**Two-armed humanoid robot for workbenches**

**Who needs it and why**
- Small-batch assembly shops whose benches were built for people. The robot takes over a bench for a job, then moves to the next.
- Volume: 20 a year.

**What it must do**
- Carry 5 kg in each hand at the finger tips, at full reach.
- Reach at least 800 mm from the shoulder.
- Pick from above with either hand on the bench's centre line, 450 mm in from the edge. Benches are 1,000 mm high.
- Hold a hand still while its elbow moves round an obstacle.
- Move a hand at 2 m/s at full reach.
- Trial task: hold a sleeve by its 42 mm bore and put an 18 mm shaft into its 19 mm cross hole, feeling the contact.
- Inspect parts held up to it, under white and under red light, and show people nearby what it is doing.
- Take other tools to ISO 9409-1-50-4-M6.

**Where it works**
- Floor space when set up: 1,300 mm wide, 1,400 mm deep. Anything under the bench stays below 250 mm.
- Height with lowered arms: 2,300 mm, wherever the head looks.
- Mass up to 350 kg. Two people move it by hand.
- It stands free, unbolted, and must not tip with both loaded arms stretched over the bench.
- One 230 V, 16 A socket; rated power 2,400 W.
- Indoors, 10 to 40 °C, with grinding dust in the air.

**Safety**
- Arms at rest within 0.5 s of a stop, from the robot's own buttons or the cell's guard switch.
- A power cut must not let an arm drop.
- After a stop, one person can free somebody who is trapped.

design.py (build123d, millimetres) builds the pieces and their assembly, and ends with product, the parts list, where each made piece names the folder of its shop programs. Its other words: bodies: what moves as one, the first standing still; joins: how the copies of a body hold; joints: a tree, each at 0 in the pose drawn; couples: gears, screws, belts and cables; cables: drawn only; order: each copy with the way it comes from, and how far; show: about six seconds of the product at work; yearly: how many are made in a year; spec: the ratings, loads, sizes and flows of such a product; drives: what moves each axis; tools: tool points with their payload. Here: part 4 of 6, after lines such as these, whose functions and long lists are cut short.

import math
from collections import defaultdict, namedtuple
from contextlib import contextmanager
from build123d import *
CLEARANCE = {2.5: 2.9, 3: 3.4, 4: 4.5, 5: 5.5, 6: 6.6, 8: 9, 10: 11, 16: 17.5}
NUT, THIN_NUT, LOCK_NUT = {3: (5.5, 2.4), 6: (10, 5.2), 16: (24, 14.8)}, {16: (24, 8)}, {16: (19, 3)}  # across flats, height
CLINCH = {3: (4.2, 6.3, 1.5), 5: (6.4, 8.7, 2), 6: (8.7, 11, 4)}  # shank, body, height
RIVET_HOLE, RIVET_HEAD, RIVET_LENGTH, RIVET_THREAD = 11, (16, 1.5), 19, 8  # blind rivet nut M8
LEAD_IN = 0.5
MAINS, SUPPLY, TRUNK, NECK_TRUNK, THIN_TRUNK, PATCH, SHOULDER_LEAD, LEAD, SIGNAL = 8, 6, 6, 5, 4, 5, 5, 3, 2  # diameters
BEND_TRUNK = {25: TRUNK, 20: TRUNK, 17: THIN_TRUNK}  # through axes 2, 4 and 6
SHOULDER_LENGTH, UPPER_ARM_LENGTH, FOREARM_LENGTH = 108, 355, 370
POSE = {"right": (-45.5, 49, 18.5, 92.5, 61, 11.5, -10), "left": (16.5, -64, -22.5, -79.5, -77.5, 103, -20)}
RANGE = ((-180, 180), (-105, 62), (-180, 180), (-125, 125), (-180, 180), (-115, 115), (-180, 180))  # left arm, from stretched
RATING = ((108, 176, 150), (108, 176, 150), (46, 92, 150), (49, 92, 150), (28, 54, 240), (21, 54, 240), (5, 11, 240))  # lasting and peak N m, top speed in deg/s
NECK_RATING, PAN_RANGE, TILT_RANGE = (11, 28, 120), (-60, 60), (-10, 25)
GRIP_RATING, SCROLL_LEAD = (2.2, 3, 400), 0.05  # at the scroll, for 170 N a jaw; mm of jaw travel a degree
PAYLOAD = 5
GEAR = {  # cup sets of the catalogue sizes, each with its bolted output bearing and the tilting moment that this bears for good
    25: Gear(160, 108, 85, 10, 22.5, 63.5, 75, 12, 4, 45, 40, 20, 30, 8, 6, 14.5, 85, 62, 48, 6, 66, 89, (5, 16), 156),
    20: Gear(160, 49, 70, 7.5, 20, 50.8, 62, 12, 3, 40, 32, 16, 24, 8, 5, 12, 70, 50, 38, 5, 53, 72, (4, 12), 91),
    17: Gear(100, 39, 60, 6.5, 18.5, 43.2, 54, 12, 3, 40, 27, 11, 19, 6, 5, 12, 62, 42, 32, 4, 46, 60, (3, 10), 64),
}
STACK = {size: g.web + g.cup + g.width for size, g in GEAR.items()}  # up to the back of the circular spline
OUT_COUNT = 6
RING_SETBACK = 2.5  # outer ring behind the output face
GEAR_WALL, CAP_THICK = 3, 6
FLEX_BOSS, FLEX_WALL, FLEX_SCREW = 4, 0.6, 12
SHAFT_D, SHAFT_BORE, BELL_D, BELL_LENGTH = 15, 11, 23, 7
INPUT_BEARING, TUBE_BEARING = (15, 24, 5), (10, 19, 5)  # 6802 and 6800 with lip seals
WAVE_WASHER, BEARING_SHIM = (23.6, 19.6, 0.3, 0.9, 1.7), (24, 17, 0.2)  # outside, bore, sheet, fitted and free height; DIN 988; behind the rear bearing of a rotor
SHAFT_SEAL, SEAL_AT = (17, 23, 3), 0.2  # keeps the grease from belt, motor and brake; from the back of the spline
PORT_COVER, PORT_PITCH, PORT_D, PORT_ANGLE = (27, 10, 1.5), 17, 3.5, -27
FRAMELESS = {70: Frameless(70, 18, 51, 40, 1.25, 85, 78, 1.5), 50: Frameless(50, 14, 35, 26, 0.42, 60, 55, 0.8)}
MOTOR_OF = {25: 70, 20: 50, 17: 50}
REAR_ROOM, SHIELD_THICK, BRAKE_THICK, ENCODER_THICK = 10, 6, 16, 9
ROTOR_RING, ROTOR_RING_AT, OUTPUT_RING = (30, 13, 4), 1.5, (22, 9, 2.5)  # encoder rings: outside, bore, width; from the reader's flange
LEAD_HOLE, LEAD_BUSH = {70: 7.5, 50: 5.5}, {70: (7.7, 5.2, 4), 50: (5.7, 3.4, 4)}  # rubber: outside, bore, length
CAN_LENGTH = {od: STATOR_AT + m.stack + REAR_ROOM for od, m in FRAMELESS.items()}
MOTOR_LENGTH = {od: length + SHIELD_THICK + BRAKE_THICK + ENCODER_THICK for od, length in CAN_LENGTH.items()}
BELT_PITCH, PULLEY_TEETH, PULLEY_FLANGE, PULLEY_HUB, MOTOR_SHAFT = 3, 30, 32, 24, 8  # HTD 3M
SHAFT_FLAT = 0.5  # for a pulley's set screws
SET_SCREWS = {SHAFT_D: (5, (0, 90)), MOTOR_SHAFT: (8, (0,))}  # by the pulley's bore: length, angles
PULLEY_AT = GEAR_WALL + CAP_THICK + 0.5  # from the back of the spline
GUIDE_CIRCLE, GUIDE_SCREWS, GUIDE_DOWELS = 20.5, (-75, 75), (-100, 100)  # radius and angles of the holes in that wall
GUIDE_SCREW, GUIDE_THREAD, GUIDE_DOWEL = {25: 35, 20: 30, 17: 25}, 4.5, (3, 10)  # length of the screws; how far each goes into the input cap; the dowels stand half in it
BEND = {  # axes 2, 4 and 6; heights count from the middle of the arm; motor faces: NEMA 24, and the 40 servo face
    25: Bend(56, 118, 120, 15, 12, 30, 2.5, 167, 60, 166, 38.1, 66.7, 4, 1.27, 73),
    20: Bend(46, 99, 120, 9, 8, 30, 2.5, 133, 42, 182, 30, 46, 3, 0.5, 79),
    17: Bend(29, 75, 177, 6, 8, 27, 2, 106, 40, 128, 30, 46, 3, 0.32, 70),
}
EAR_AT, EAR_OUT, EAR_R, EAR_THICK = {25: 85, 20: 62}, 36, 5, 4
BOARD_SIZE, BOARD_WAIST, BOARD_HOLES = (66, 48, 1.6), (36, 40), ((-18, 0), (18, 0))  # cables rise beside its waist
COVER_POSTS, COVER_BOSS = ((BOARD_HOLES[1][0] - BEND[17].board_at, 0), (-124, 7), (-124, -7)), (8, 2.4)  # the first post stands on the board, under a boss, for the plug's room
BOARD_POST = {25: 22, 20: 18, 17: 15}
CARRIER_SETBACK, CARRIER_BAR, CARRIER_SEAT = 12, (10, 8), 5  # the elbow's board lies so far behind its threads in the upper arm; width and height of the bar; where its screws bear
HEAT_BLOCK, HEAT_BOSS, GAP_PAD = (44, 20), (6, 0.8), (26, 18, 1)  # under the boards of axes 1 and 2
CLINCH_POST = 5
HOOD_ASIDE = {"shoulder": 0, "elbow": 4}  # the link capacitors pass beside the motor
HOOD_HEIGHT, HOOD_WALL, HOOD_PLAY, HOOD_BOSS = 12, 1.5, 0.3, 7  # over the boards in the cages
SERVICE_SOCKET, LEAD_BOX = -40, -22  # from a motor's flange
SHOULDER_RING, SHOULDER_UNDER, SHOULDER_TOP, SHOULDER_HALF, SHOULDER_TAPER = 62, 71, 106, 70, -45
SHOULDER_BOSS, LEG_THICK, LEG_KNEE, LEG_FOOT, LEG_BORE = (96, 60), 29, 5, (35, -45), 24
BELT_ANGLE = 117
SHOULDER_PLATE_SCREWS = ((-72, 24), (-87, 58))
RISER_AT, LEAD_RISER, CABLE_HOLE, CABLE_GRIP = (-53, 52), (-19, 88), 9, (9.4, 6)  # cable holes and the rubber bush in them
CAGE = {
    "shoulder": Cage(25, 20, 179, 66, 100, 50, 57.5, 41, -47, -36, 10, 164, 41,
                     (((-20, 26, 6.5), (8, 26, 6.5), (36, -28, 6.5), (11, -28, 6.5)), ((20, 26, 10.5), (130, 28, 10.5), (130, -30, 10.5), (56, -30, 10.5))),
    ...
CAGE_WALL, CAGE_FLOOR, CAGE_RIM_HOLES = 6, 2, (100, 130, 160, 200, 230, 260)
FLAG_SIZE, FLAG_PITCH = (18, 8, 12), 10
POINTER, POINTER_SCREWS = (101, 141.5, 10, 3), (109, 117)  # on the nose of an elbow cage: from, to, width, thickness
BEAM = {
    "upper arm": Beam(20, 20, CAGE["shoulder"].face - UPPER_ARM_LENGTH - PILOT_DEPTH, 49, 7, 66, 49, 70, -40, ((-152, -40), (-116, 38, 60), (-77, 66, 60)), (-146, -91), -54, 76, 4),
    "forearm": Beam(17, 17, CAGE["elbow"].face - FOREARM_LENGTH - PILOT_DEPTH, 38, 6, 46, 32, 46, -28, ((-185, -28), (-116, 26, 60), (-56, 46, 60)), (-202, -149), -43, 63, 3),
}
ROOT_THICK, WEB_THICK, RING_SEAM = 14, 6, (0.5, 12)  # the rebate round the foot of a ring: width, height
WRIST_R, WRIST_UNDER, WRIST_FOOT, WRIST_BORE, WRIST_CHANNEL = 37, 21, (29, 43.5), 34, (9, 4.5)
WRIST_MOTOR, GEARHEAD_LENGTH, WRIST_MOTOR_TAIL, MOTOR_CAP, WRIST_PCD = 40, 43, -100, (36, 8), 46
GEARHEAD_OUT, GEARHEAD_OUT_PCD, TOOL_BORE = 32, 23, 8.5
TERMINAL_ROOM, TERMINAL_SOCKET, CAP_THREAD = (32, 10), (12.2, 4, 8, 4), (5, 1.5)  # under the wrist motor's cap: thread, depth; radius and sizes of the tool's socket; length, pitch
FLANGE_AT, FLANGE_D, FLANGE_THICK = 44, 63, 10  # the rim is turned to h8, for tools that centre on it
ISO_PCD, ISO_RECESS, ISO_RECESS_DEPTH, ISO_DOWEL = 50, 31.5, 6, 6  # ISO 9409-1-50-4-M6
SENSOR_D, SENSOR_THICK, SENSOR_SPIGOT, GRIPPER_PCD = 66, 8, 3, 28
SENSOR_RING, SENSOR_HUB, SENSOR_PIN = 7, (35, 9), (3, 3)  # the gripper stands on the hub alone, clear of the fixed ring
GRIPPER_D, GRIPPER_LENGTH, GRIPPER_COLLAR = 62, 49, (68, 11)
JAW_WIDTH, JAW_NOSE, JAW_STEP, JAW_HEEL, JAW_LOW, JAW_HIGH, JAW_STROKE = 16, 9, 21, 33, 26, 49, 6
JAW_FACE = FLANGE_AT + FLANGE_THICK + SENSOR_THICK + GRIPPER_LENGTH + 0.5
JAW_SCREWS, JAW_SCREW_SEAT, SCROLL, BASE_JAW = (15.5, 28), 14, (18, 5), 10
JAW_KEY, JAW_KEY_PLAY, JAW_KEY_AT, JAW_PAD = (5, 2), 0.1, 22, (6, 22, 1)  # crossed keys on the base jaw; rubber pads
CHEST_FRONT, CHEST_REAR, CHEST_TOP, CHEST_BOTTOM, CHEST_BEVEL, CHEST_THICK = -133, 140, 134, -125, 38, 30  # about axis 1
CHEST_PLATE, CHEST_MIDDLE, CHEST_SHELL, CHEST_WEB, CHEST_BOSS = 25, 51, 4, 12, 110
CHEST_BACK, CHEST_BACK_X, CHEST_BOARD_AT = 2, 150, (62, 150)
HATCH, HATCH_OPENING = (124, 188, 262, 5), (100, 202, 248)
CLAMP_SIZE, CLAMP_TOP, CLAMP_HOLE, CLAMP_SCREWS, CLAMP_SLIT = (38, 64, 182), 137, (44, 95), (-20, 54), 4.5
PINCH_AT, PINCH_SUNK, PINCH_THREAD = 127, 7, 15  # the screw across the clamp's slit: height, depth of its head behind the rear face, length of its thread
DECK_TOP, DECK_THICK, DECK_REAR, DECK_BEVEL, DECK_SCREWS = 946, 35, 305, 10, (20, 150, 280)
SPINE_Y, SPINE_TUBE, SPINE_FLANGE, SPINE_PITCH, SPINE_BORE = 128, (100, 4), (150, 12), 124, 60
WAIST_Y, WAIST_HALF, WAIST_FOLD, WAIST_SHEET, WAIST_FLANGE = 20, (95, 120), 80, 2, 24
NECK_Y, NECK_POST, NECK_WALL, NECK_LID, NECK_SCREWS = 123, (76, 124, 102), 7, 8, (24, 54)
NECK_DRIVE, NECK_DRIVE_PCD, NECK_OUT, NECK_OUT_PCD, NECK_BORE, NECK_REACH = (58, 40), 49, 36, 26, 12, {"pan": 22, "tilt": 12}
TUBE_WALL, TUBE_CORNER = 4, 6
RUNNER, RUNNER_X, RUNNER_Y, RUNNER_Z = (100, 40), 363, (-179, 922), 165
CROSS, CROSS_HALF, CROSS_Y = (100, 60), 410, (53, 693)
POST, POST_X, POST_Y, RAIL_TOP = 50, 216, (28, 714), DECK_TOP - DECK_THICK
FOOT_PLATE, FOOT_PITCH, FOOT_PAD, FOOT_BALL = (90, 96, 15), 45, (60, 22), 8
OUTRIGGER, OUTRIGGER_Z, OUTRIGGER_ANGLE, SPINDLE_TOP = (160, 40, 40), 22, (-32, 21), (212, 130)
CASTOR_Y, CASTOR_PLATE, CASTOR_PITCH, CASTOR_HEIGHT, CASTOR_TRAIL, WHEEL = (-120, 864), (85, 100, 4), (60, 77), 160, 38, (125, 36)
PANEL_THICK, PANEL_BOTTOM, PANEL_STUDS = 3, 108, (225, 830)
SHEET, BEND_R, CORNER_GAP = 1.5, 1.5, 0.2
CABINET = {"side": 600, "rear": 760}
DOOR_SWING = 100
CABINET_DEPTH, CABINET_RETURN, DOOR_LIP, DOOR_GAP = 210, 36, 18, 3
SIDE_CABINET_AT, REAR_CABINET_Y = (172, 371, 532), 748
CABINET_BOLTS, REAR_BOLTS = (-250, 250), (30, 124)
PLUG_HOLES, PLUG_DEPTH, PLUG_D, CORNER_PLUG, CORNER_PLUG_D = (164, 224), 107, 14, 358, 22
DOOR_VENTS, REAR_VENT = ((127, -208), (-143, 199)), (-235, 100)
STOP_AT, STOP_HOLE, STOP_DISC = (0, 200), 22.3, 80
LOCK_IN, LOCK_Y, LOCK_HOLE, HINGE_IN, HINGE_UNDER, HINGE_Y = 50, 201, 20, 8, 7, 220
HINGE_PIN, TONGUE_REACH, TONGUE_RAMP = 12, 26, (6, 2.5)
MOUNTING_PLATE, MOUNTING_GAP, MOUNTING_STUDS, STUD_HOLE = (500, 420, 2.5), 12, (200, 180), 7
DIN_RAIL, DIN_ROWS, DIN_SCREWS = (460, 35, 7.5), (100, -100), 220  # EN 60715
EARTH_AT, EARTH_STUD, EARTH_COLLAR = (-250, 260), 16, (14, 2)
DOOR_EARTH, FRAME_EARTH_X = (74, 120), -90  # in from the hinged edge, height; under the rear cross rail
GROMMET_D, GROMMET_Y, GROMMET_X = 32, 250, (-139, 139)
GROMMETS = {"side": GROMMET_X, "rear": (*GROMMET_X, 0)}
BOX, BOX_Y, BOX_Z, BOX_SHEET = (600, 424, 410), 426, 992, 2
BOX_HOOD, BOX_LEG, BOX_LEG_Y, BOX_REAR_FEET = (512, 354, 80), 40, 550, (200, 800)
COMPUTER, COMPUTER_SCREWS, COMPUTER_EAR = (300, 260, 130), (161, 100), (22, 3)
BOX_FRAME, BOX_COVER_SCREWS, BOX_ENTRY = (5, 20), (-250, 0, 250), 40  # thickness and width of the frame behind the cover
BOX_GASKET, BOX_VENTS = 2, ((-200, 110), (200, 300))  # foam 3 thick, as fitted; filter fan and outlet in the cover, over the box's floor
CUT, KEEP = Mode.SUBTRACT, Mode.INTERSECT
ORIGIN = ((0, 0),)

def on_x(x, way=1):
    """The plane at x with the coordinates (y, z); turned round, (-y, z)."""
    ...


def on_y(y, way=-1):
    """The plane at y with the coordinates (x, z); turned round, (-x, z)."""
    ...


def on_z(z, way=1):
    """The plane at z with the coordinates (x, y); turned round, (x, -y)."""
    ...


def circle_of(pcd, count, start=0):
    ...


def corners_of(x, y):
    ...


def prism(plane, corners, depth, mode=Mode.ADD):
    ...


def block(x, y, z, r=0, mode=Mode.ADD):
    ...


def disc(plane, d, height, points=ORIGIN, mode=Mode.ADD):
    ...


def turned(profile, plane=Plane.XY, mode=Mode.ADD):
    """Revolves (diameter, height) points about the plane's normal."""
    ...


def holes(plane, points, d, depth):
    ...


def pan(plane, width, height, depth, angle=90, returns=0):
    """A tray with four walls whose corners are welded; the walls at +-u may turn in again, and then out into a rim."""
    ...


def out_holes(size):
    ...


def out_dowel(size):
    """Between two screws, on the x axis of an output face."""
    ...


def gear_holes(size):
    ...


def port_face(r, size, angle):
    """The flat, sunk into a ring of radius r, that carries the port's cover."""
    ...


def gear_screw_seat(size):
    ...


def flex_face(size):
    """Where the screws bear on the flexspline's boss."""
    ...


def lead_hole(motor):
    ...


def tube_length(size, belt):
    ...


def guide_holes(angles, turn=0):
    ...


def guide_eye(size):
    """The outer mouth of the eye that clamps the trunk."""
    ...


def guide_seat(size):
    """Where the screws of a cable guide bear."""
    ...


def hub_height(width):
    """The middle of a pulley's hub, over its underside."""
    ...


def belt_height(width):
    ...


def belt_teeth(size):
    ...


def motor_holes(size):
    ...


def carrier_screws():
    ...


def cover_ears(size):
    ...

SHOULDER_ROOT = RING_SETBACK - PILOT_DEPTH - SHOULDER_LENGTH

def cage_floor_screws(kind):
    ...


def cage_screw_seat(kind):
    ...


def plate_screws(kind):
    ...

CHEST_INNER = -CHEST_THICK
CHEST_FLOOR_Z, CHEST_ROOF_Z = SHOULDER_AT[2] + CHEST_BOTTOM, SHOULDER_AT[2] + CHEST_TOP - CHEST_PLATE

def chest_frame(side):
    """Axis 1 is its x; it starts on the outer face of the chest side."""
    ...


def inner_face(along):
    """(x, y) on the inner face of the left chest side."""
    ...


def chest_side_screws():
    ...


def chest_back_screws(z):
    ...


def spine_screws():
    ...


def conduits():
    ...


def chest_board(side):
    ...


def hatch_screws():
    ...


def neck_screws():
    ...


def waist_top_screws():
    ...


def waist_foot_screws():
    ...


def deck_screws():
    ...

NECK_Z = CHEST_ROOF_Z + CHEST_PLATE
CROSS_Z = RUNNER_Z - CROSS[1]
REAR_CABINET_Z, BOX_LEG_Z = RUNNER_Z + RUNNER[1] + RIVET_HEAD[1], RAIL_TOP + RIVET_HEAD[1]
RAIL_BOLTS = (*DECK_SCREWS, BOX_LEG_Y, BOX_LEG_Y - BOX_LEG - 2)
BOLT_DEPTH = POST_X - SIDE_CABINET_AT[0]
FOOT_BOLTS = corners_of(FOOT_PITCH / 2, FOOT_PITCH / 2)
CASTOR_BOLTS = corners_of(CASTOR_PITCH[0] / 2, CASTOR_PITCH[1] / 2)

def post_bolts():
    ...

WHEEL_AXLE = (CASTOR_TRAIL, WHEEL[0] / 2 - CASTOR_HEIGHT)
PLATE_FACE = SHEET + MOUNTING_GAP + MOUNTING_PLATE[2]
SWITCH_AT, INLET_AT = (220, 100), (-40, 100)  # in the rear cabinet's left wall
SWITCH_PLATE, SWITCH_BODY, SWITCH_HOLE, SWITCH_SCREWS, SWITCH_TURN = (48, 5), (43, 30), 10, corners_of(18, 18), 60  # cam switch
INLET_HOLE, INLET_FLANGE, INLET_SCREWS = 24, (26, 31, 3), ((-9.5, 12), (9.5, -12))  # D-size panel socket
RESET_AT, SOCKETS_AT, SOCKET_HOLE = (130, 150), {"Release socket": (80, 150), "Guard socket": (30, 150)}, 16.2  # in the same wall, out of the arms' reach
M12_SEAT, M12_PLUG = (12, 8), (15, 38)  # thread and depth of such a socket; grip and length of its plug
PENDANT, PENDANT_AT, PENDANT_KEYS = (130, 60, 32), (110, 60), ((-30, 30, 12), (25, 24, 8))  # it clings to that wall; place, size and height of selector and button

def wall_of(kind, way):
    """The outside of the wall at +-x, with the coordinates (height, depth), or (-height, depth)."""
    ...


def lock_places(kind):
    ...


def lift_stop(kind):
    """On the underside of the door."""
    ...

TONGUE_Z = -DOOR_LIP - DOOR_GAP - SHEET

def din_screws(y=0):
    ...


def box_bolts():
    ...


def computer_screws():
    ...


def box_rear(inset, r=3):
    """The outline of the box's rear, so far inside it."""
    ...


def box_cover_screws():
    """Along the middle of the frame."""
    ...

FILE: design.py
def make_box_frame():
    """It carries the cover's gasket, and is welded tight all round."""
    thick, width = BOX_FRAME
    with BuildPart() as frame:
        prism(on_y(0), box_rear(BOX_SHEET, BOX_SHEET), thick)
        prism(on_y(0), box_rear(BOX_SHEET + width), thick, CUT)
        holes(on_y(0, 1), box_cover_screws(), 5, thick)
    return frame.part


def make_box_gasket():
    with BuildPart() as gasket:
        prism(on_y(0), box_rear(BOX_SHEET + 2), BOX_GASKET)
        prism(on_y(0), box_rear(BOX_SHEET + BOX_FRAME[1]), BOX_GASKET, CUT)
        holes(on_y(0, 1), box_cover_screws(), CLEARANCE[5], BOX_GASKET)
    return gasket.part


def make_box_hood():
    with BuildPart() as hood:
        pan(Plane.XY, *BOX_HOOD)
    return hood.part


def make_box_leg():
    half, length, groove = BOX_LEG / 2, BOX_Z - BOX_LEG_Z, [(-4, 0), (-4, -4), (-8, -4), (-4, -11), (4, -11), (8, -4), (4, -4), (4, 0)]
    with BuildPart() as leg:  # slotted profile 40 x 40
        block((-half, half), (-half, half), (0, length), 3)
        for angle in range(0, 360, 90):
            prism(Plane(Rot(0, 0, angle) * Pos(0, half, 0)), groove, length, CUT)
        holes(on_z(length), ORIGIN, CLEARANCE[8], length)
    return leg.part


def make_leg_angle():
    with BuildPart() as angle:
        prism(on_x(-18), [(0, 0), (0, 40), (-6, 40), (-6, 6), (-40, 6), (-40, 0)], 36)
        holes(on_z(6), [(0, -BOX_LEG / 2 - 2)], CLEARANCE[8], 6)
    return angle.part


def make_computer():
    (width, depth, height), (ear, thick) = COMPUTER, COMPUTER_EAR
    with BuildPart() as computer:
        block((-width / 2, width / 2), (-depth / 2, depth / 2), (0, height), 4)
        block((-width / 2 - ear, width / 2 + ear), (10 - depth / 2, depth / 2 - 10), (0, thick), 4)
        holes(on_z(thick), corners_of(*COMPUTER_SCREWS), CLEARANCE[5], thick)
    return computer.part


def make_clinch_nut(m):
    shank, d, height = CLINCH[m]
    with BuildPart() as nut:
        turned([(m, -0.9), (shank, -0.9), (shank, 0), (d, 0), (d, height), (m, height)])
    return nut.part


def make_weld_stud(length, collar=None):
    with BuildPart() as stud:
        turned([(0, 0), (6, 0), (6, length - LEAD_IN), (5, length), (0, length)])
        if collar:
            disc(Plane.XY, *collar)
    return stud.part


# ================================================================ layout: where each copy stands, what it moves with, and when it goes in
PLACES, BODIES = defaultdict(list), defaultdict(list, base=[])
JOINS, JOINTS, COUPLES, DRIVES, TOOLS, STOPS, CABLES = [], [], [], [], [], [], []
STEPS, BOARDS = [[]], {}
X, Y, Z = Vector(1, 0, 0), Vector(0, 1, 0), Vector(0, 0, 1)
WORLD = Location()


def point(place, *at):
    return [round(v, 3) for v in (place * Pos(*at)).position]


def heading(place, way):
    return [round(v, 6) for v in (place * Pos(way)).position - place.position]


def put(name, body, place):
    PLACES[name].append(place)
    BODIES[body].append(f"{name}-{len(PLACES[name])}")
    return BODIES[body][-1]


def step(copies, place=WORLD, way=Z, travel=120):
    """way: where it comes from, in the frame of place; a list for several moves, from its seat outward."""
    moves = {"path": [heading(place, move) for move in way]} if isinstance(way, list) else {"from": heading(place, way), "travel": travel}
    STEPS[-1].append({"put": list(copies), **(moves if STEPS[-1] else {})})


def fit(name, body, place, way=Z, travel=120, join=None):
    copy = put(name, body, place)
    step([copy], place, way, travel)
    if join:
        JOINS.append([copy, *join])
    return copy


def fit_unit(parts, way=Z, travel=120):
    """The parts of one bought unit, as (name, body, place)."""
    copies = [put(*part) for part in parts]
    step(copies, parts[0][2], way, travel)
    return copies


def fit_all(name, body, plane, points, way=Z, travel=60):
    place = plane.location if isinstance(plane, Plane) else plane
    copies = [put(name, body, place * Pos(*p)) for p in points]
    step(copies, place, way, travel)
    return copies


SCREW_KINDS = {"Cap screw": "ISO4762", "Button screw": "ISO7380", "Sunk screw": "ISO10642", "Set screw": "ISO4026", "Hex screw": "ISO4017"}


def screws(kind, m, length, body, place, points=ORIGIN, travel=0):
    """In arms and head each screw is set with thread locker, which also seals the open threads of the reducers. Cap screws in the joints are class 12.9."""
    return fit_all(f"{kind} screw M{m}x{length}", body, place, points, Z, travel or length + 12)


def clinch_nuts(m, body, sheet, plane, points):
    JOINS.extend([nut, sheet, "press"] for nut in fit_all(f"Clinch nut M{m}", body, plane, points, travel=20))


def rivet_nuts(tube, place, points):
    JOINS.extend([nut, tube, "crimp"] for nut in fit_all("Rivet nut M8", "base", place, points, travel=30))


def earth_stud(body, place, sheet, travel):
    """The lead's lug lies between the two nuts; it isn't drawn"""
    fit("Earth stud", body, place, Z, travel, (sheet, "weld"))
    for height in (0, NUT[6][1]):
        fit("Nut M6", body, place * Pos(0, 0, EARTH_COLLAR[1] + height), Z, travel)


def cable_grip(d, body, link, place):
    """A split bush, squeezed into the hole whose mouth is that frame, holds the trunk on each side of a joint."""
    fit(f"Cable grip {d}", body, place * Pos(0, 0, -CABLE_GRIP[1]), travel=12, join=(link, "press"))


@contextmanager
def aside(name, place=WORLD, way=Z, travel=120):
    """What is put inside is built on the bench, and then goes in as one."""
    STEPS.append([])
    yield
    steps = STEPS.pop()
    first = not STEPS[-1]
    STEPS[-1].append({"group": name, "steps": steps})
    step([f"@{name}"], place, way, travel)
    if first:
        STEPS[-1][-1] = {"put": [f"@{name}"]}


def joint(name, on, moves, place, way=Z, kind="hinge", **more):
    JOINTS.append({"name": name, "type": kind, "on": on, "moves": moves, "at": point(place, 0, 0, 0), "axis": heading(place, way), **more})


def drive(name, by, rating, brake=True):
    DRIVES.append({"joint": name, "by": by, "rated": rating[0], "peak": rating[1], "speed": rating[2], "brake": brake})


FLIP = Rot(180, 0, 0)
ALONG, BACKWARD = Rot(0, 90, 0), Rot(0, -90, 0)  # z along a limb, or toward its root
AXES = ("shoulder swivel", "shoulder lift", "upper arm roll", "elbow", "forearm roll", "wrist bend", "tool roll")
LINKS = ("shoulder", "shoulder cage", "upper arm", "elbow cage", "forearm", "wrist", "hand")


def link_frames(side):
    """Chest side, then the seven links."""
    frames = [chest_frame(side)]
    for k, (angle, length) in enumerate(zip(POSE[side], (SHOULDER_LENGTH, 0, UPPER_ARM_LENGTH, 0, FOREARM_LENGTH, 0, 0))):
        frames.append(frames[-1] * Pos(length, 0, 0) * (Rot(0, 0, angle) if k % 2 else Rot(angle, 0, 0)))
    return frames


def link_names(side):
    return ["base", *[f"{side} {link}" for link in LINKS]]


def arm_joint(side, k):
    """The range is the joint's own; the controller keeps a folded arm clear of the body and of the other arm."""
    frames, bodies = link_frames(side), link_names(side)
    low, high = RANGE[k] if side == "left" else (-RANGE[k][1], -RANGE[k][0])
    joint(f"{side} {AXES[k]}", bodies[k], bodies[k + 1], frames[k + 1], Z if k % 2 else X, range=[low - POSE[side][k], high - POSE[side][k]])
    return f"{side} {AXES[k]}"


def ball_bearing(name, outer_body, inner_body, place, way):
    """The inner ring is tight on its ground seat by the minus tolerance of its bore, which isn't drawn"""
    return fit_unit([(f"{name} outer ring", outer_body, place), (f"{name} inner ring", inner_body, place)], way)


def frameless_drive(size, fixed, rotor, back, housing, shaft):
    """Motor, rear bearing, brake and encoder in a motor housing."""
    motor = FRAMELESS[MOTOR_OF[size]]
    od, rear = motor.od, back * Pos(0, 0, CAN_LENGTH[motor.od])
    brake = rear * Pos(0, 0, SHIELD_THICK)
    encoder = brake * Pos(0, 0, BRAKE_THICK)
    hub = fit(f"Rotor hub {od}", rotor, back, join=(shaft, "glue"))
    magnets = fit(f"Rotor {od}", rotor, back, join=(hub, "glue"))
    stator = fit(f"Stator {od}", fixed, back, join=(housing, "glue"))
    inner = ball_bearing("Input bearing", fixed, rotor, rear * Pos(0, 0, -2), Z)[1]
    washer = rear * Pos(0, 0, INPUT_BEARING[2] - 2)
    fit("Wave washer", fixed, washer)
    fit("Bearing shim", fixed, washer * Pos(0, 0, WAVE_WASHER[3]))
    fit(f"End shield {od}", fixed, rear)
    lining = fit_unit([(f"Brake body {od}", fixed, brake), (f"Brake disc {od}", rotor, brake)])[1]
    fit("Encoder rotor ring", rotor, encoder * Pos(0, 0, ROTOR_RING_AT), join=(shaft, "glue"))
    fit(f"Encoder reader {od}", fixed, encoder)
    screws("Cap", 3, 35, fixed, encoder * Pos(0, 0, ENCODER_THICK), circle_of(motor.screw_pcd, 3))
    JOINS.extend([[inner, shaft, "press"], [lining, shaft, "press"]])
    return [stator, magnets]


def pulley(size, body, place, bore, shaft):
    """Bonded with retaining compound, and keyed by set screws on the flats of its shaft."""
    width, (length, angles) = BEND[size].belt, SET_SCREWS[bore]
    copy = fit(f"Pulley {width} bore {bore}", body, place, join=(shaft, "glue"))
    for angle in angles:
        screws("Set", 3, length, body, place * Rot(0, 0, angle) * Pos(bore / 2 - SHAFT_FLAT + length, 0, hub_height(width)) * ALONG)
    return copy


def gear_joint(side, k, size, seat, output, way_in):
    """The reducer of axis k + 1, whose output face is the frame seat on one link and the frame output on the next.

    Its rings go in with flange sealant, over two guide studs that keep their holes in line until the screws are in."""
    name, (fixed, moving), g, belt = arm_joint(side, k), link_names(side)[k:k + 2], GEAR[size], k % 2
    rotor, back, kind = f"{name} input", seat * Pos(0, 0, STACK[size]), "bend" if belt else "roll"
    fit(f"Circular spline {size}", fixed, seat, -Z, 60)
    fit(f"Gear spacer {size}", fixed, seat * Pos(0, 0, g.web), -Z, 60)
    with aside(f"{name} output", seat, -Z, 60):
        inner = fit_unit([(f"Output bearing inner ring {size}", moving, output), (f"Output bearing outer ring {size}", fixed, seat)])[0]
        cup = fit(f"Flexspline {size}", moving, output)
        screws("Cap", g.flex_m, FLEX_SCREW, moving, output * Pos(0, 0, flex_face(size)), circle_of(g.flex_pcd, g.flex_count), 50)
        fit("Diamond pin {}x{}".format(*g.dowel), moving, output * Pos(out_dowel(size), 0, g.dowel[1] / 2) * Rot(180, 0, 0), Z, 20, (inner, "press"))
    with aside(rotor, seat, way_in, 60):
        shaft = fit(f"Input shaft {kind} {size}", rotor, seat)
        small = ball_bearing("Tube bearing", rotor, moving, seat * Pos(0, 0, g.web + g.cup - BELL_LENGTH), -Z)
        wave = fit(f"Wave generator {size}", rotor, seat, join=(shaft, "press"))
        with aside(f"{name} housing", seat):
            housing = fit(f"Input cap {size}" if belt else f"Motor housing {size}", fixed, back)
            fit("Shaft seal", fixed, back * Pos(0, 0, SEAL_AT), -Z, 20, (housing, "press"))
            if not belt:
                od = MOTOR_OF[size]
                fit(f"Lead bush {od}", fixed, back * lead_hole(FRAMELESS[od]).location * Pos(0, 0, -LEAD_BUSH[od][2] - LEAD_IN), travel=20, join=(housing, "press"))
        large = ball_bearing("Input bearing", fixed, rotor, back * Pos(0, 0, GEAR_WALL + 1), Z)
        driven = pulley(size, rotor, back * Pos(0, 0, PULLEY_AT), SHAFT_D, shaft) if belt else frameless_drive(size, fixed, rotor, back, housing, shaft)
        if belt:
            pins = cover_frame(side, size) * Pos(0, 0, BEND[size].out + STACK[size] + GEAR_WALL + CAP_THICK - GUIDE_DOWEL[1] / 2)
            JOINS.extend([dowel, housing, "press"] for dowel in fit_all("Dowel {}x{}".format(*GUIDE_DOWEL), fixed, pins, guide_holes(GUIDE_DOWELS), travel=30))
    screws("Cap", g.m, g.screw, fixed, seat * Pos(0, 0, gear_screw_seat(size)) * FLIP, gear_holes(size))
    tube = fit(f"Cable tube {kind} {size}", moving, output, -Z, tube_length(size, belt) + 10, (inner, "press"))
    JOINS.extend([[small[0], shaft, "press"], [large[0], housing, "glue"], [large[1], shaft, "press"]])
    joint(rotor, fixed, rotor, seat, Z if belt else -Z)
    COUPLES.append({"follows": rotor, "drive": name, "ratio": -g.ratio, "between": [wave, cup], "unit": True})
    if not belt:
        fit("Encoder output ring", moving, back * Pos(0, 0, MOTOR_LENGTH[MOTOR_OF[size]] - OUTPUT_RING[2]), Z, 12, (tube, "glue"))
        drive(name, driven, RATING[k])
    return driven


def drive_board(side, k, place, post, hold=BOARD_HOLES):
    """The drive of axis k + 1, on two standoffs that stand on the frame place."""
    body, BOARDS[side, k] = link_names(side)[k], place * Pos(0, 0, post)
    fit_all(f"Standoff M3x{post}", body, place, BOARD_HOLES, travel=30)
    fit("Drive board", body, BOARDS[side, k], travel=40)
    screws("Button", 3, 6, body, place * Pos(0, 0, post + BOARD_SIZE[2]), hold)


def cooled_board(side, k, place):
    """A shoulder drive: its screws press it onto a gap pad on the heat block."""
    body, BOARDS[side, k] = link_names(side)[k], place * Pos(0, 0, BOARD_POST[25])
    sink = fit("Heat block", body, place, travel=30)
    fit("Gap pad", body, BOARDS[side, k] * Pos(0, 0, -HEAT_BOSS[1]), travel=20, join=(sink, "glue"))
    fit("Drive board", body, BOARDS[side, k], travel=40)
    screws("Cap", 3, 30, body, BOARDS[side, k] * Pos(0, 0, BOARD_SIZE[2]), BOARD_HOLES)


def hooded_board(side, k, place, floor):
    """The drive in a cage, on standoffs that are clinched into its floor."""
    body, BOARDS[side, k] = link_names(side)[k], place * Pos(0, 0, CLINCH_POST)
    JOINS.extend([standoff, floor, "press"] for standoff in fit_all("Clinch standoff", body, place, BOARD_HOLES, -Z))
    fit("Drive board", body, BOARDS[side, k], travel=40)
    fit("Board hood", body, place * Pos(0, 0, CAGE_FLOOR), travel=30)
    screws("Sunk", 3, 14, body, place * Pos(0, 0, CAGE_FLOOR + HOOD_HEIGHT), BOARD_HOLES)


def cover_frame(side, size):
    """The belt runs along its -x."""
    frame = link_frames(side)[{25: 1, 20: 3, 17: 5}[size]]
    return frame * Rot(0, 0, (BELT_ANGLE - 180) * (1 if side == "left" else -1)) if size == 25 else frame


def bend_joint(side, k, size, plate_name, plate_screw, plate_points):
    """A belt-driven axis: reducer, motor on its sliding plate, belt, cable guide, board and cover."""
    frames, body, b, name = link_frames(side), link_names(side)[k], BEND[size], f"{side} {AXES[k]}"
    wheel = gear_joint(side, k, size, frames[k] * Pos(0, 0, b.out), frames[k + 1] * Pos(0, 0, b.out), Z)
    run, under, height = cover_frame(side, size), b.top - b.plate, b.out + STACK[size] + PULLEY_AT
    motor = Pos(point(run, -b.centres, 0, under)) * Rot(frames[k].orientation) * Rot(0, 0, 180 * (size == 25))
    with aside(f"{name} motor", run, Z, b.motor_length + 30):
        case, shaft = fit_unit([(f"Servo motor {b.motor}", body, motor), (f"Servo shaft {b.motor}", f"{name} motor", motor)])
        pinion = pulley(size, f"{name} motor", motor * Pos(0, 0, height - under), MOTOR_SHAFT, shaft)
        fit(plate_name, body, frames[k] * Pos(0, 0, under))
        screws("Sunk", b.motor_m, b.plate + 8, body, motor * Pos(0, 0, b.plate), motor_holes(size))
    belt = put(f"Belt {b.belt} x {belt_teeth(size) * BELT_PITCH}", body, run * Pos(0, 0, height + belt_height(b.belt)))
    STEPS[-1].append({"put": [belt], "in_place": "wound"})  # an endless belt: hooked over the flanged pulley, and slid onto the motor's with the plate pushed in
    screws("Cap", *plate_screw, body, frames[k] * Pos(0, 0, b.top), plate_points)
    if size == 17:
        fit("Service plug" if side == "left" else "Socket blank", body, motor * on_y(b.motor / 2, 1).location * Pos(0, SERVICE_SOCKET, 0), travel=40)
    face = run * Pos(0, 0, b.out)
    guide = fit(f"Cable guide {size}", body, face, Z, 50)
    screws("Cap", 3, GUIDE_SCREW[size], body, face * Pos(0, 0, guide_seat(size)), guide_holes(GUIDE_SCREWS))
    board = run * Pos(-b.board_at, 0, b.top)
    if size == 25:
        cooled_board(side, k, board)
    elif size == 20:
        fit("Board carrier", body, board, travel=30)
        screws("Cap", 3, 10, body, board * Pos(0, 0, CARRIER_SEAT), carrier_screws())
        drive_board(side, k, board * Pos(0, 0, CARRIER_BAR[1]), BOARD_POST[size] - CARRIER_BAR[1])
    else:
        drive_board(side, k, board, BOARD_POST[size], BOARD_HOLES[:1])
    cable_grip(BEND_TRUNK[size], body, guide, face * guide_eye(size).location)  # the trunk slides in the eye until its plug is latched
    if size in EAR_AT:
        fit(f"Belt cover {size}", body, run, travel=70)
        screws("Cap", 3, 10, body, run * Pos(0, 0, b.top + EAR_THICK), cover_ears(size), 70)
    else:
        ceiling, face = b.cover_top - b.cover_wall, b.top + BOARD_POST[size] + BOARD_SIZE[2]
        fit_all(f"Standoff M3x{ceiling - COVER_BOSS[1] - face:.0f}", body, run * Pos(0, 0, face), COVER_POSTS[:1])
        fit_all(f"Standoff M3x{ceiling - b.top}", body, run * Pos(0, 0, b.top), COVER_POSTS[1:])
        fit(f"Belt cover {size}", body, run, travel=50)
        screws("Sunk", 3, 8, body, run * Pos(0, 0, b.cover_top), COVER_POSTS)
    joint(f"{name} motor", body, f"{name} motor", motor)
    COUPLES.append({"follows": f"{name} motor", "drive": f"{name} input", "between": [pinion, wheel], "belt": belt})
    drive(name, [case, shaft], RATING[k])


def port_cover(body, frame, r, size, angle):
    place = frame * port_face(r, size, angle).location
    fit("Port cover", body, place, travel=20)
    screws("Button", 2.5, 6, body, place * Pos(0, 0, PORT_COVER[2]), [(-PORT_PITCH / 2, 0), (PORT_PITCH / 2, 0)])


def cage(side, k, kind):
    """Link k, with the roll joint in its nose."""
    frames, body, c = link_frames(side), link_names(side)[k], CAGE[kind]
    frame, g, reach = frames[k], GEAR[c.gear_in], UPPER_ARM_LENGTH if kind == "shoulder" else FOREARM_LENGTH
    with aside(body, frame, -Z, 30):
        link = fit(f"{kind.capitalize()} cage", body, frame)
        cable_grip(TRUNK, body, link, frame * Pos(0, 0, c.roof) * FLIP)
        flag = frame * Pos(c.flag[0], c.flag[1] * (1 if (side == "right") == (kind == "shoulder") else -1), c.top)
        fit("Home flag", body, flag)
        screws("Cap", 3, 12, body, flag * Pos(0, 0, FLAG_SIZE[2] - 5), [(-FLAG_PITCH / 2, 0), (FLAG_PITCH / 2, 0)])
        if kind == "elbow":
            fit("Pointer", body, frame * Pos(0, 0, c.top))
            screws("Sunk", 3, 8, body, frame * Pos(0, 0, c.top + POINTER[3]), [(x, 0) for x in POINTER_SCREWS])
    screws("Cap", g.out_m, 20, body, frame * Pos(0, 0, cage_screw_seat(kind)) * FLIP, out_holes(c.gear_in), 130)
    gear_joint(side, k, c.gear_out, frame * Pos(c.face, 0, 0) * BACKWARD, frames[k + 1] * Pos(c.face - reach, 0, 0) * BACKWARD, [Z * 24, X * -90])
    floor = frame * Pos(0, 0, c.bottom - CAGE_FLOOR)
    board = floor * Pos(c.board_at, -HOOD_ASIDE[kind], 0) * Rot(0, 0, 180)
    with aside(f"{body} floor", frame, -Z, 30):
        plate = fit(f"{kind.capitalize()} cage floor", body, floor)
        hooded_board(side, k, board, plate)
    screws("Button", 3, 8, body, floor * FLIP, cage_floor_screws(kind))


def beam(side, k, kind):
    frame, body, a = link_frames(side)[k], link_names(side)[k], BEAM[kind]
    name = kind.capitalize()
    link = fit(name, body, frame, X, 30)
    cable_grip(TRUNK if kind == "upper arm" else THIN_TRUNK, body, link, frame * Pos(a.root + ROOT_THICK, 0, 0) * ALONG)
    screws("Cap", GEAR[a.gear_in].out_m, 22 if kind == "upper arm" else 20, body, frame * Pos(a.root + ROOT_THICK, 0, 0) * ALONG, out_holes(a.gear_in))
    bend_joint(side, k, a.gear, f"{name} motor plate", (a.plate_m, 16), plate_screws(kind))

def hand(side):
    frames, (wrist, tool) = link_frames(side), link_names(side)[6:]
    name, still, turning = arm_joint(side, 6), frames[6] * ALONG, frames[7] * ALONG
    rotor, gear_back = f"{name} input", WRIST_FOOT[0] - GEARHEAD_LENGTH
    fit("Wrist", wrist, frames[6], -Z, 30)
    screws("Sunk", 4, 16, wrist, frames[6] * Pos(0, 0, WRIST_UNDER) * FLIP, out_holes(17))
    with aside(f"{name} drive", still, [Z * -20, X * 60]):
        _, output, wave = fit_unit([("Gearhead", wrist, still), ("Gearhead output", tool, turning), ("Gearhead input", rotor, still * Pos(0, 0, gear_back))])
        fit("Wrist tube", tool, turning, -Z, 140, (output, "glue"))
        case, shaft = fit_unit([("Wrist motor", wrist, still), ("Wrist motor shaft", rotor, still * Pos(0, 0, gear_back - 59))], -Z)
        screws("Cap", 3, 30, wrist, still * Pos(0, 0, gear_back - 22) * FLIP, circle_of(WRIST_PCD, 4, 135)[::2], 110)
    screws("Cap", 3, 16, wrist, still * Pos(0, 0, WRIST_FOOT[1] - 4.5), circle_of(WRIST_PCD, 4, 45))
    JOINS.append([shaft, wave, "glue"])
    joint(rotor, wrist, rotor, still)
    COUPLES.append({"follows": rotor, "drive": name, "ratio": -100, "between": [wave, output], "unit": True})
    drive(name, [case, shaft], RATING[6])
    face = turning * Pos(0, 0, FLANGE_AT + FLANGE_THICK)
    gripper = face * Pos(0, 0, SENSOR_THICK)
    top = gripper * Pos(0, 0, GRIPPER_LENGTH)
    mount = fit("Tool flange", tool, turning * Pos(0, 0, FLANGE_AT), travel=20)
    screws("Sunk", 3, 10, tool, face * Pos(0, 0, -ISO_RECESS_DEPTH), circle_of(GEARHEAD_OUT_PCD, OUT_COUNT))
    fit("Tool plug", tool, face * Pos(0, 0, -ISO_RECESS_DEPTH), travel=20, join=(mount, "press"))
    cable_grip(THIN_TRUNK, wrist, case, still * Pos(0, 0, WRIST_MOTOR_TAIL + TERMINAL_ROOM[1]) * FLIP)
    fit("Motor cap", wrist, still * Pos(0, 0, WRIST_MOTOR_TAIL) * FLIP, travel=12)
    fit("Force sensor", tool, face, travel=20)
    screws("Sunk", 6, 16, tool, face * Pos(0, 0, SENSOR_RING), circle_of(ISO_PCD, 4, 45))
    grip, jaws = f"{side} grip", [f"{side} jaw {n}" for n in (1, 2, 3)]
    body, scroll, *slides = fit_unit([("Gripper", tool, gripper), ("Gripper scroll", grip, top * Pos(0, 0, -BASE_JAW - SCROLL[1] - 0.2)),
                                      *[("Base jaw", jaw, top * Rot(0, 0, 120 * n)) for n, jaw in enumerate(jaws)]], travel=20)
    screws("Cap", 4, 30, tool, gripper * Pos(0, 0, 24), circle_of(GRIPPER_PCD, 3, 60), 60)
    stroke = [-JAW_STROKE / 2, JAW_STROKE / 2]  # the jaws meet the work halfway
    joint(grip, tool, grip, top, range=[v / SCROLL_LEAD for v in stroke])
    drive(grip, [body, scroll], GRIP_RATING)
    for n, (jaw, slide) in enumerate(zip(jaws, slides)):
        place = top * Rot(0, 0, 120 * n) * Pos(0, 0, 0.5)
        with aside(jaw, place, Z, 60):
            finger = fit("Jaw", jaw, place)
            for x, way in ((JAW_NOSE + JAW_PAD[2], -1), (JAW_STEP - JAW_PAD[2], 1)):
                fit("Jaw pad", jaw, place * on_x(x, way).location * Pos(0, (JAW_LOW + JAW_HIGH) / 2, 0), travel=20, join=(finger, "glue"))
        screws("Cap", 3, 20, jaw, place * Pos(0, 0, JAW_SCREW_SEAT), [(x, 0) for x in JAW_SCREWS], 60)
        joint(jaw, tool, jaw, place, X, "slide", range=stroke)
        COUPLES.append({"follows": jaw, "drive": grip, "ratio": SCROLL_LEAD, "between": [slide, scroll], "unit": True})
    TOOLS.append({"on": mount, "at": point(top, 0, 0, JAW_HIGH), "payload_kg": PAYLOAD})


def work():
    for side, name, height in (("left", "Peg", 12), ("right", "Workpiece", JAW_LOW)):
        fit(name, f"{side} hand", link_frames(side)[6] * ALONG * Pos(0, 0, JAW_FACE + height), Z, 50)


def arm(side):
    frames, bodies, way = link_frames(side), link_names(side), 1 if side == "left" else -1
    link = fit(f"Shoulder {side}", bodies[1], frames[1], X, 40)
    cable_grip(TRUNK, bodies[1], link, frames[1] * Pos(RISER_AT[0], way * RISER_AT[1], SHOULDER_UNDER) * FLIP)
    screws("Cap", 6, 40, bodies[1], frames[1] * Pos(SHOULDER_ROOT + LEG_THICK, 0, 0) * ALONG, out_holes(25))
    bend_joint(side, 1, 25, f"Shoulder motor plate {side}", (6, 22), [(x, way * y) for x, y in SHOULDER_PLATE_SCREWS])
    port_cover(bodies[1], frames[1], SHOULDER_RING, 25, way * PORT_ANGLE)
    cage(side, 2, "shoulder")
    beam(side, 3, "upper arm")
    port_cover(bodies[3], frames[3], BEAM["upper arm"].half, 20, PORT_ANGLE)
    cage(side, 4, "elbow")
    beam(side, 5, "forearm")
    hand(side)


def chassis():
    def weld(copy, *others):
        JOINS.extend([copy, other, "weld"] for other in others)  # MIG fillets

    crosses = [fit("Cross beam", "base", Pos(0, CROSS_Y[0], CROSS_Z))]
    posts = [fit("Frame post", "base", Pos(way * POST_X, POST_Y[0], RUNNER_Z), join=(crosses[0], "weld")) for way in (-1, 1)]
    rails = [fit("Top rail", "base", Pos(way * POST_X, 0, RAIL_TOP - POST / 2), join=(post, "weld")) for way, post in zip((-1, 1), posts)]
    posts = [fit("Frame post", "base", Pos(way * POST_X, POST_Y[1], RUNNER_Z) * Rot(0, 0, 180), -Z, join=(rail, "weld")) for way, rail in zip((-1, 1), rails)]
    weld(fit("Cross beam", "base", Pos(0, CROSS_Y[1], CROSS_Z), -Z), *posts)
    for y in POST_Y:
        cross_rail = fit("Cross rail", "base", Pos(0, y, RAIL_TOP - POST / 2))
        weld(cross_rail, *rails)
    earth_stud("base", Pos(FRAME_EARTH_X, POST_Y[1], RAIL_TOP - POST) * FLIP, cross_rail, 30)
    for n, place in enumerate(PLACES["Frame post"], 1):
        rivet_nuts(f"Frame post-{n}", place * on_y(POST / 2, 1).location, post_bolts())
    for way, rail in zip((-1, 1), rails):
        rivet_nuts(rail, Pos(way * POST_X, 0, RAIL_TOP), [(0, y) for y in RAIL_BOLTS])
        fit("Rail plug", "base", Pos(way * POST_X, POST_Y[1] + POST / 2, RAIL_TOP - POST / 2) * Rot(-90, 0, 0), join=(rail, "press"))
    for n, way in enumerate((-1, 1)):
        x = way * RUNNER_X
        runner = fit("Runner", "base", Pos(x, 0, RUNNER_Z))
        rivet_nuts(runner, Pos(x, 0, RUNNER_Z) * FLIP, [(u, -y - v) for y in CASTOR_Y for u, v in CASTOR_BOLTS])
        rivet_nuts(runner, Pos(x, REAR_CABINET_Y, RUNNER_Z + RUNNER[1]), [(0, depth) for depth in REAR_BOLTS])
        for y, end in zip(RUNNER_Y, (-1, 1)):
            fit("Runner plug", "base", Pos(x, y, RUNNER_Z + RUNNER[1] / 2) * Rot(-90 * end, 0, 0), join=(runner, "press"))
        for k, (y, angle) in enumerate(zip(CROSS_Y, OUTRIGGER_ANGLE)):
            fit_all("Crush sleeve", "base", Pos(x, y, CROSS_Z + TUBE_WALL), FOOT_BOLTS, way * X, 100)
            fit("Cross beam plug", "base", on_x(way * CROSS_HALF, way).location * Pos(way * y, CROSS_Z + CROSS[1] / 2, 0), join=(f"Cross beam-{k + 1}", "press"))
            fit("Foot plate", "base", Pos(x, y, CROSS_Z - FOOT_PLATE[2]), -Z, 40)
            screws("Cap", 8, 75, "base", Pos(x, y, RUNNER_Z + TUBE_WALL), FOOT_BOLTS, 130)
            foot = Pos(x, y, 0) * Rot(0, 0, angle if way > 0 else 180 - angle)
            with aside(f"foot {2 * n + k + 1}", foot, -Z, 140):  # a key raises it by up to 12, which sets the robot on its castors; it is no joint here
                fit("Outrigger", "base", foot * Pos(0, 0, OUTRIGGER_Z))
                fit_unit([(name, "base", foot) for name in ("Long levelling foot", "Long foot pad")], -Z, 220)
                for z in (OUTRIGGER_Z + OUTRIGGER[2], CROSS_Z - FOOT_PLATE[2] - THIN_NUT[16][1]):
                    fit("Thin nut M16", "base", foot * Pos(0, 0, z), travel=160)
                fit_unit([(name, "base", foot * Pos(OUTRIGGER[0], 0, 0)) for name in ("Levelling foot", "Foot pad")], -Z, 140)
                fit("Nut M16", "base", foot * Pos(OUTRIGGER[0], 0, OUTRIGGER_Z + OUTRIGGER[2]))
        for k, y in enumerate(CASTOR_Y):
            name, castor = f"castor {2 * n + k + 1}", Pos(x, y, RUNNER_Z - RIVET_HEAD[1])
            axle = castor * Pos(0, *WHEEL_AXLE) * ALONG
            fit_unit([("Castor plate", "base", castor), ("Castor fork", name, castor), ("Wheel", f"{name} wheel", axle)], -Z, 30)
            screws("Cap", 8, 25, "base", castor * Pos(0, 0, -CASTOR_PLATE[2]) * FLIP, CASTOR_BOLTS)
            joint(name, "base", name, castor)
            joint(f"{name} wheel", name, f"{name} wheel", axle)
    studs, behind = [(way * POST_X, z) for way in (1, -1) for z in PANEL_STUDS], on_y(PANEL_THICK, 1)
    with aside("front panel", WORLD, -Y):
        panel = fit("Front panel", "base", WORLD)
        JOINS.extend([stud, panel, "weld"] for stud in fit_all("Weld stud", "base", behind, studs))  # capacitor discharge
    fit_all("Nut M6", "base", behind.offset(POST), studs, travel=20)


SIDE_CABINET = {side: Plane((way * SIDE_CABINET_AT[0], *SIDE_CABINET_AT[1:]), (0, way, 0), (way, 0, 0)).location for side, way in (("right", -1), ("left", 1))}
REAR_CABINET = Plane((0, REAR_CABINET_Y, REAR_CABINET_Z + CABINET["rear"] / 2), (-1, 0, 0), (0, 1, 0)).location
ON_RAILS = {  # unit, place along the rail, row
    "side": (("Terminal block", -145, 0), ("Safety relay", -40, 0), ("Contactor", 30, 0), ("Contactor", 90, 0), ("Drive supply", -110, 1), ("Brake chopper", 20, 1), ("Trunk breaker", -68, 0)),
    "rear": (("Circuit breaker", -170, 0), ("Mains filter", -90, 0), ("Terminal block", 30, 0), ("Logic supply", 150, 0), ("Motion controller", -90, 1), ("Network switch", 70, 1)),
}


def vent(body, place, panel, fan):
    grille = fit_unit([("Fan vent", body, place), ("Fan", body, place)])[0] if fan else fit("Vent", body, place)
    JOINS.append([grille, panel, "snap"])


def cabinet(name, kind, frame, way, travel):
    """The body, fitted out on the bench."""
    size, plate = CABINET[kind], frame * Pos(0, 0, PLATE_FACE)
    with aside(name, frame, way, travel):
        body = fit(f"{kind.capitalize()} cabinet", "base", frame)
        if kind == "rear":
            clinch_nuts(6, "base", body, on_z(REAR_CABINET_Z + size - SHEET, -1), [(x, -y) for x, y in box_bolts()[1]])
        for angle in (0, 180):
            fit(f"{kind.capitalize()} gutter", "base", frame * Rot(0, 0, angle), Z, 30, (body, "weld"))
        JOINS.extend([leaf, body, "weld"] for leaf in fit_all("Hinge pin leaf", "base", hinge_frame(kind, frame), [(0, -HINGE_Y), (0, HINGE_Y)]))
        JOINS.extend([stud, body, "weld"] for stud in fit_all("Plate stud", "base", frame * Pos(0, 0, SHEET), corners_of(*MOUNTING_STUDS), travel=220))
        earth_stud("base", frame * Pos(*EARTH_AT, SHEET), body, 220)
        with aside(f"{name} plate", frame, Z, 220):
            behind = plate * Pos(0, 0, -MOUNTING_PLATE[2])
            clinch_nuts(5, "base", fit("Mounting plate", "base", behind), behind * FLIP, [p for y in DIN_ROWS for p in din_screws(y)])
            rails = fit_all("DIN rail", "base", plate, [(0, y) for y in DIN_ROWS])
            screws("Button", 5, 8, "base", plate * Pos(0, 0, 1), [p for y in DIN_ROWS for p in din_screws(y)])
            for unit, x, row in ON_RAILS[kind]:
                fit(unit, "base", plate * Pos(x, DIN_ROWS[row], 0), Z, 40, (rails[row], "snap"))
        fit_all("Nut M6", "base", plate, corners_of(*MOUNTING_STUDS), travel=220)
        outside = frame * Rot(0, 180, 0)
        snapped = fit_all("Cable entry", "base", outside, [(x, GROMMET_Y) for x in GROMMETS[kind]])
        for end in (1, -1):
            wall = frame * wall_of(kind, end).location
            if kind == "side":
                snapped += fit_all("Hole plug", "base", wall, [(end * v, PLUG_DEPTH) for v in PLUG_HOLES])
            else:
                vent("base", wall * Pos(end * REAR_VENT[0], REAR_VENT[1], 0) * Rot(0, 0, -90 * end), body, end > 0)
        if kind == "rear":
            wall = frame * wall_of(kind, -1).location
            snapped += fit_all("Corner plug", "base", outside, corners_of(CORNER_PLUG, CORNER_PLUG))
            switch, inlet = (wall * Pos(-height, depth, 0) for height, depth in (SWITCH_AT, INLET_AT))
            fit("Main switch", "base", switch, -Z, 40)
            pair = fit_unit([("Main switch plate", "base", switch), ("Main switch knob", "main switch", switch)])
            screws("Sunk", 4, 12, "base", switch * Pos(0, 0, SWITCH_PLATE[1]), SWITCH_SCREWS)
            joint("main switch", "base", "main switch", switch, range=[0, SWITCH_TURN], holds_by=pair)
            fit("Mains inlet", "base", inlet)
            screws("Sunk", 3, 8, "base", inlet * Pos(0, 0, INLET_FLANGE[2]), INLET_SCREWS)
            fit_all("Nut M3", "base", inlet * Pos(0, 0, -SHEET - NUT[3][1]), INLET_SCREWS, -Z, 40)
            from_inside = [Z * -45, Y * 100]
            reset = wall * Pos(-RESET_AT[0], RESET_AT[1], 0)
            fit("Reset button", "base", reset)  # drawn as one piece, without its travel
            fit("Button contacts", "base", reset * Pos(0, 0, -SHEET), from_inside)
            for receptacle, (height, depth) in SOCKETS_AT.items():
                fit(receptacle, "base", wall * Pos(-height, depth, 0))
                fit("Socket nut", "base", wall * Pos(-height, depth, -SHEET - LOCK_NUT[16][1]), from_inside)
            height, depth = SOCKETS_AT["Release socket"]
            fit("Pendant plug", "base", wall * Pos(-height, depth, 4 + M12_SEAT[1]))
            fit("Release pendant", "base", wall * Pos(-PENDANT_AT[0], PENDANT_AT[1], 0), join=(body, "magnet"))
        JOINS.extend([copy, body, "snap"] for copy in snapped)


def hinge_frame(kind, frame):
    return frame * Pos(CABINET[kind] / 2 - HINGE_IN, 0, CABINET_DEPTH - HINGE_UNDER)


def door_earth(kind):
    return CABINET[kind] / 2 - DOOR_EARTH[0], DOOR_EARTH[1]


def door(name, kind, frame):
    face, hinge, locks = frame * Pos(0, 0, CABINET_DEPTH), hinge_frame(kind, frame), {}
    with aside(name, frame, [Y * (HINGE_PIN + 1), X * 13, Z * 90]):
        leaf = fit(f"{kind.capitalize()} door", name, face)
        JOINS.extend([eye, leaf, "weld"] for eye in fit_all("Hinge eye leaf", name, hinge, [(0, -HINGE_Y), (0, HINGE_Y)], -Z))
        earth_stud(name, face * Pos(*door_earth(kind), -SHEET) * FLIP, leaf, 30)
        fit(f"{kind.capitalize()} gasket", name, face * Pos(0, 0, -SHEET), -Z, 30, (leaf, "glue"))
        clinch_nuts(5, name, leaf, face * lift_stop(kind).location * Pos(0, 0, -SHEET) * FLIP, ORIGIN)
        for n, (x, y) in enumerate(lock_places(kind), 1):
            lock, place = f"{name} lock {n}", face * Pos(x, y, 0)
            housing, core = fit_unit([("Lock housing", name, place), ("Lock core", lock, place)])
            fit("Lock tongue", lock, place, -Z, 20)
            screws("Button", 5, 8, lock, place * Pos(0, 0, TONGUE_Z - 3) * FLIP)
            JOINS.append([housing, leaf, "snap"])
            locks[lock] = (place, [housing, core])
        if kind == "side":
            for n, (x, y) in enumerate(DOOR_VENTS):
                vent(name, face * Pos(x, y, 0), leaf, n == 0)
            stop = face * Pos(*STOP_AT, 0)
            fit("Stop disc", name, stop)
            fit("Stop button", name, stop)  # drawn as one piece, without its travel
            fit("Stop contacts", name, stop * Pos(0, 0, -SHEET), -Z, 30)
    screws("Hex", 5, 12, name, face * lift_stop(kind).location, travel=14)
    joint(name, "base", name, hinge, Y, range=[0, DOOR_SWING], after={lock: 90 for lock in locks}, holds_by="hand")
    for lock, (place, pair) in locks.items():
        joint(lock, name, lock, place, range=[0, 90], holds_by=pair)


def cabinets():
    for side, frame in SIDE_CABINET.items():
        cabinet(f"{side} cabinet", "side", frame, Z, 260)
        for end in (1, -1):
            wall, bolts = frame * wall_of("side", end).location, [(v, BOLT_DEPTH) for v in CABINET_BOLTS]
            fit_all("Cabinet spacer", "base", wall, bolts, Y, 200)
            fit_all("Cap screw M8x40", "base", wall * Pos(0, 0, -SHEET) * Rot(0, 180, 0), bolts, [Z * 80, Y * 220])
        door(f"{side} door", "side", frame)
    cabinet("rear cabinet", "rear", REAR_CABINET, Z, 260)
    for way in (1, -1):
        fit_all("Cap screw M8x25", "base", on_z(REAR_CABINET_Z + SHEET), [(way * RUNNER_X, REAR_CABINET_Y + depth) for depth in REAR_BOLTS], [Z * 50, X * -60 * way, Y * 220])
    door("rear door", "rear", REAR_CABINET)
    legs, feet = box_bolts()
    fit_all("Box leg", "base", on_z(BOX_LEG_Z), legs)
    fit_all("Leg angle", "base", on_z(BOX_LEG_Z), [(x, y - BOX_LEG / 2) for x, y in legs])
    screws("Cap", 8, 25, "base", on_z(BOX_LEG_Z + 6), [(x, y - BOX_LEG - 2) for x, y in legs])
    fit_all("Box spacer", "base", on_z(REAR_CABINET_Z + CABINET["rear"]), feet)
    rear, floor = BOX_Y + BOX[1], BOX_Z + BOX_SHEET
    with aside("black box"):
        base = fit("Box base", "base", WORLD)
        clinch_nuts(5, "base", base, on_z(BOX_Z, -1), [(x, -y) for x, y in computer_screws()])
        shell = fit("Box shell", "base", WORLD, Z, 450, (base, "weld"))
        seat = fit("Box frame", "base", Pos(0, rear - SHEET - BOX_GASKET, 0), Y, 30, (shell, "weld"))
        JOINS.append([seat, base, "weld"])
        fit("Box hood", "base", Pos(0, BOX_Y - BOX_HOOD[2], BOX_Z + BOX[2] / 2) * Rot(-90, 0, 0), -Z, join=(base, "weld"))
        fit("Box grommet", "base", Pos(0, BOX_Y + BOX_ENTRY, BOX_Z) * FLIP, join=(base, "snap"))
    from_behind = [Z * 130, Y * 400]
    fit_all("Cap screw M8x100", "base", on_z(floor), legs, from_behind)
    fit_all("Cap screw M6x35", "base", on_z(floor), feet, from_behind)
    fit("Vision computer", "base", Pos(0, BOX_Y + BOX[1] / 2, floor), from_behind)
    fit_all("Button screw M5x8", "base", on_z(floor + COMPUTER_EAR[1]), computer_screws(), from_behind)
    with aside("box cover", WORLD, Y, 70):
        cover = fit("Box cover", "base", WORLD)
        fit("Box gasket", "base", Pos(0, rear - SHEET, 0), -Y, 30, (cover, "glue"))
        for n, (x, z) in enumerate(BOX_VENTS):
            vent("base", on_y(rear, 1).location * Pos(-x, BOX_Z + z, 0), cover, n == 0)
    screws("Button", 5, 12, "base", on_y(rear, 1), box_cover_screws())


def torso():
    under, thick = on_z(DECK_TOP - DECK_THICK, -1), SPINE_FLANGE[1]
    with aside("deck"):
        deck = fit("Deck", "base", WORLD)
        with aside("spine"):
            tube = fit("Spine", "base", Pos(0, SPINE_Y, DECK_TOP + thick))
            fit("Spine flange", "base", Pos(0, SPINE_Y, DECK_TOP), -Z, join=(tube, "weld"))
            fit("Spine flange", "base", Pos(0, SPINE_Y, CHEST_FLOOR_Z - thick), join=(tube, "weld"))
        screws("Cap", 10, 35, "base", under.offset(-12), [(x, -y) for x, y in spine_screws()], 60)
        with aside("waist", WORLD, -Y, 300):
            waist = fit("Waist", "base", WORLD)
            fit("Waist strip", "base", Pos(0, WAIST_Y, DECK_TOP) * Rot(90, 0, 0), join=(waist, "glue"))
            clinch_nuts(5, "base", waist, on_z(DECK_TOP + WAIST_SHEET), waist_foot_screws())
            clinch_nuts(5, "base", waist, on_z(CHEST_FLOOR_Z - WAIST_SHEET, -1), [(x, -y) for x, y in waist_top_screws()])
        screws("Cap", 5, 25, "base", under.offset(-15), [(x, -y) for x, y in waist_foot_screws()], 50)
    screws("Cap", 8, 45, "base", on_z(DECK_TOP - 12), deck_screws())
    JOINS.extend([conduit, deck, "snap"] for conduit in fit_all("Conduit", "base", on_z(DECK_TOP), conduits()))
    top = on_z(CHEST_FLOOR_Z + CHEST_PLATE)
    fit("Chest floor", "base", WORLD)
    screws("Cap", 10, 25, "base", top.offset(-11), spine_screws())
    screws("Cap", 5, 25, "base", top.offset(-6), waist_top_screws())
    rows, column = chest_side_screws()

    def side_screws(points):
        for side, way in (("left", 1), ("right", -1)):
            screws("Cap", 6, 35, "base", chest_frame(side) * on_x(-7).location, [(way * y, z) for y, z in points])

    for side in POSE:
        cooled_board(side, 0, chest_board(side))
        fit(f"Chest side {side}", "base", chest_frame(side), X)
    side_screws([p for p in rows if p[1] < 0])
    for side in POSE:
        frames = link_frames(side)
        gear_joint(side, 0, 25, frames[0] * Pos(RING_SETBACK, 0, 0) * BACKWARD, frames[1] * Pos(RING_SETBACK - SHOULDER_LENGTH, 0, 0) * BACKWARD, [Z * 24, X * 200])
    with aside("roof"):
        fit("Chest roof", "base", WORLD)
        with aside("neck post"):
            lid = Pos(0, NECK_Y, NECK_Z + NECK_POST[2] - NECK_LID)
            fit("Neck post", "base", Pos(0, NECK_Y, NECK_Z))
            drive("neck pan", fit_unit([("Pan drive", "base", lid), ("Pan output", "neck", lid)], -Z), NECK_RATING)
            screws("Sunk", 4, 16, "base", lid * Pos(0, 0, NECK_LID), circle_of(NECK_DRIVE_PCD, 4, 45))
        screws("Cap", 5, 35, "base", on_z(CHEST_ROOF_Z, -1), [(x, -y) for x, y in neck_screws()])
    side_screws([p for p in rows if p[1] > 0])
    with aside("chest cover", WORLD, Z, 300):
        cover = fit("Chest cover", "base", WORLD)
        for side, way in (("left", 1), ("right", -1)):
            inserts = fit_all("Insert M6", "base", chest_frame(side) * on_x(CHEST_INNER).location, [(way * y, z) for y, z in column], travel=20)
            JOINS.extend([insert, cover, "press"] for insert in inserts)  # they are melted in
    side_screws(column)
    fit("Hatch", "base", Pos(0, 0, NECK_Z))
    screws("Button", 5, 12, "base", on_z(NECK_Z + HATCH[3]), hatch_screws())
    back = on_y(inner_face(CHEST_REAR)[1], 1)
    fit("Chest back", "base", back.location, travel=30)
    screws("Button", 5, 12, "base", back.offset(CHEST_BACK), chest_back_screws(CHEST_FLOOR_Z + CHEST_PLATE / 2) + chest_back_screws(CHEST_ROOF_Z + CHEST_PLATE / 2))
    for side, way in (("left", 1), ("right", -1)):
        clamp = chest_frame(side) * Pos(-CHEST_THICK / 2, way * CHEST_REAR, 0) * Rot(0, 0, 90 - 90 * way) * Pos(-CLAMP_SIZE[0] / 2, 0, 0)
        fit("Conduit clamp", "base", clamp, Y, 20)
        screws("Cap", 6, 40, "base", clamp * on_y(28, 1).location, [(-CLAMP_SIZE[0] / 2, z) for z in CLAMP_SCREWS], 80)
        screws("Cap", 6, 40, "base", clamp * on_y(CLAMP_SIZE[1] - PINCH_SUNK, 1).location, [(-CLAMP_SIZE[0] / 2, PINCH_AT)])  # 2 N m on a hose's end piece
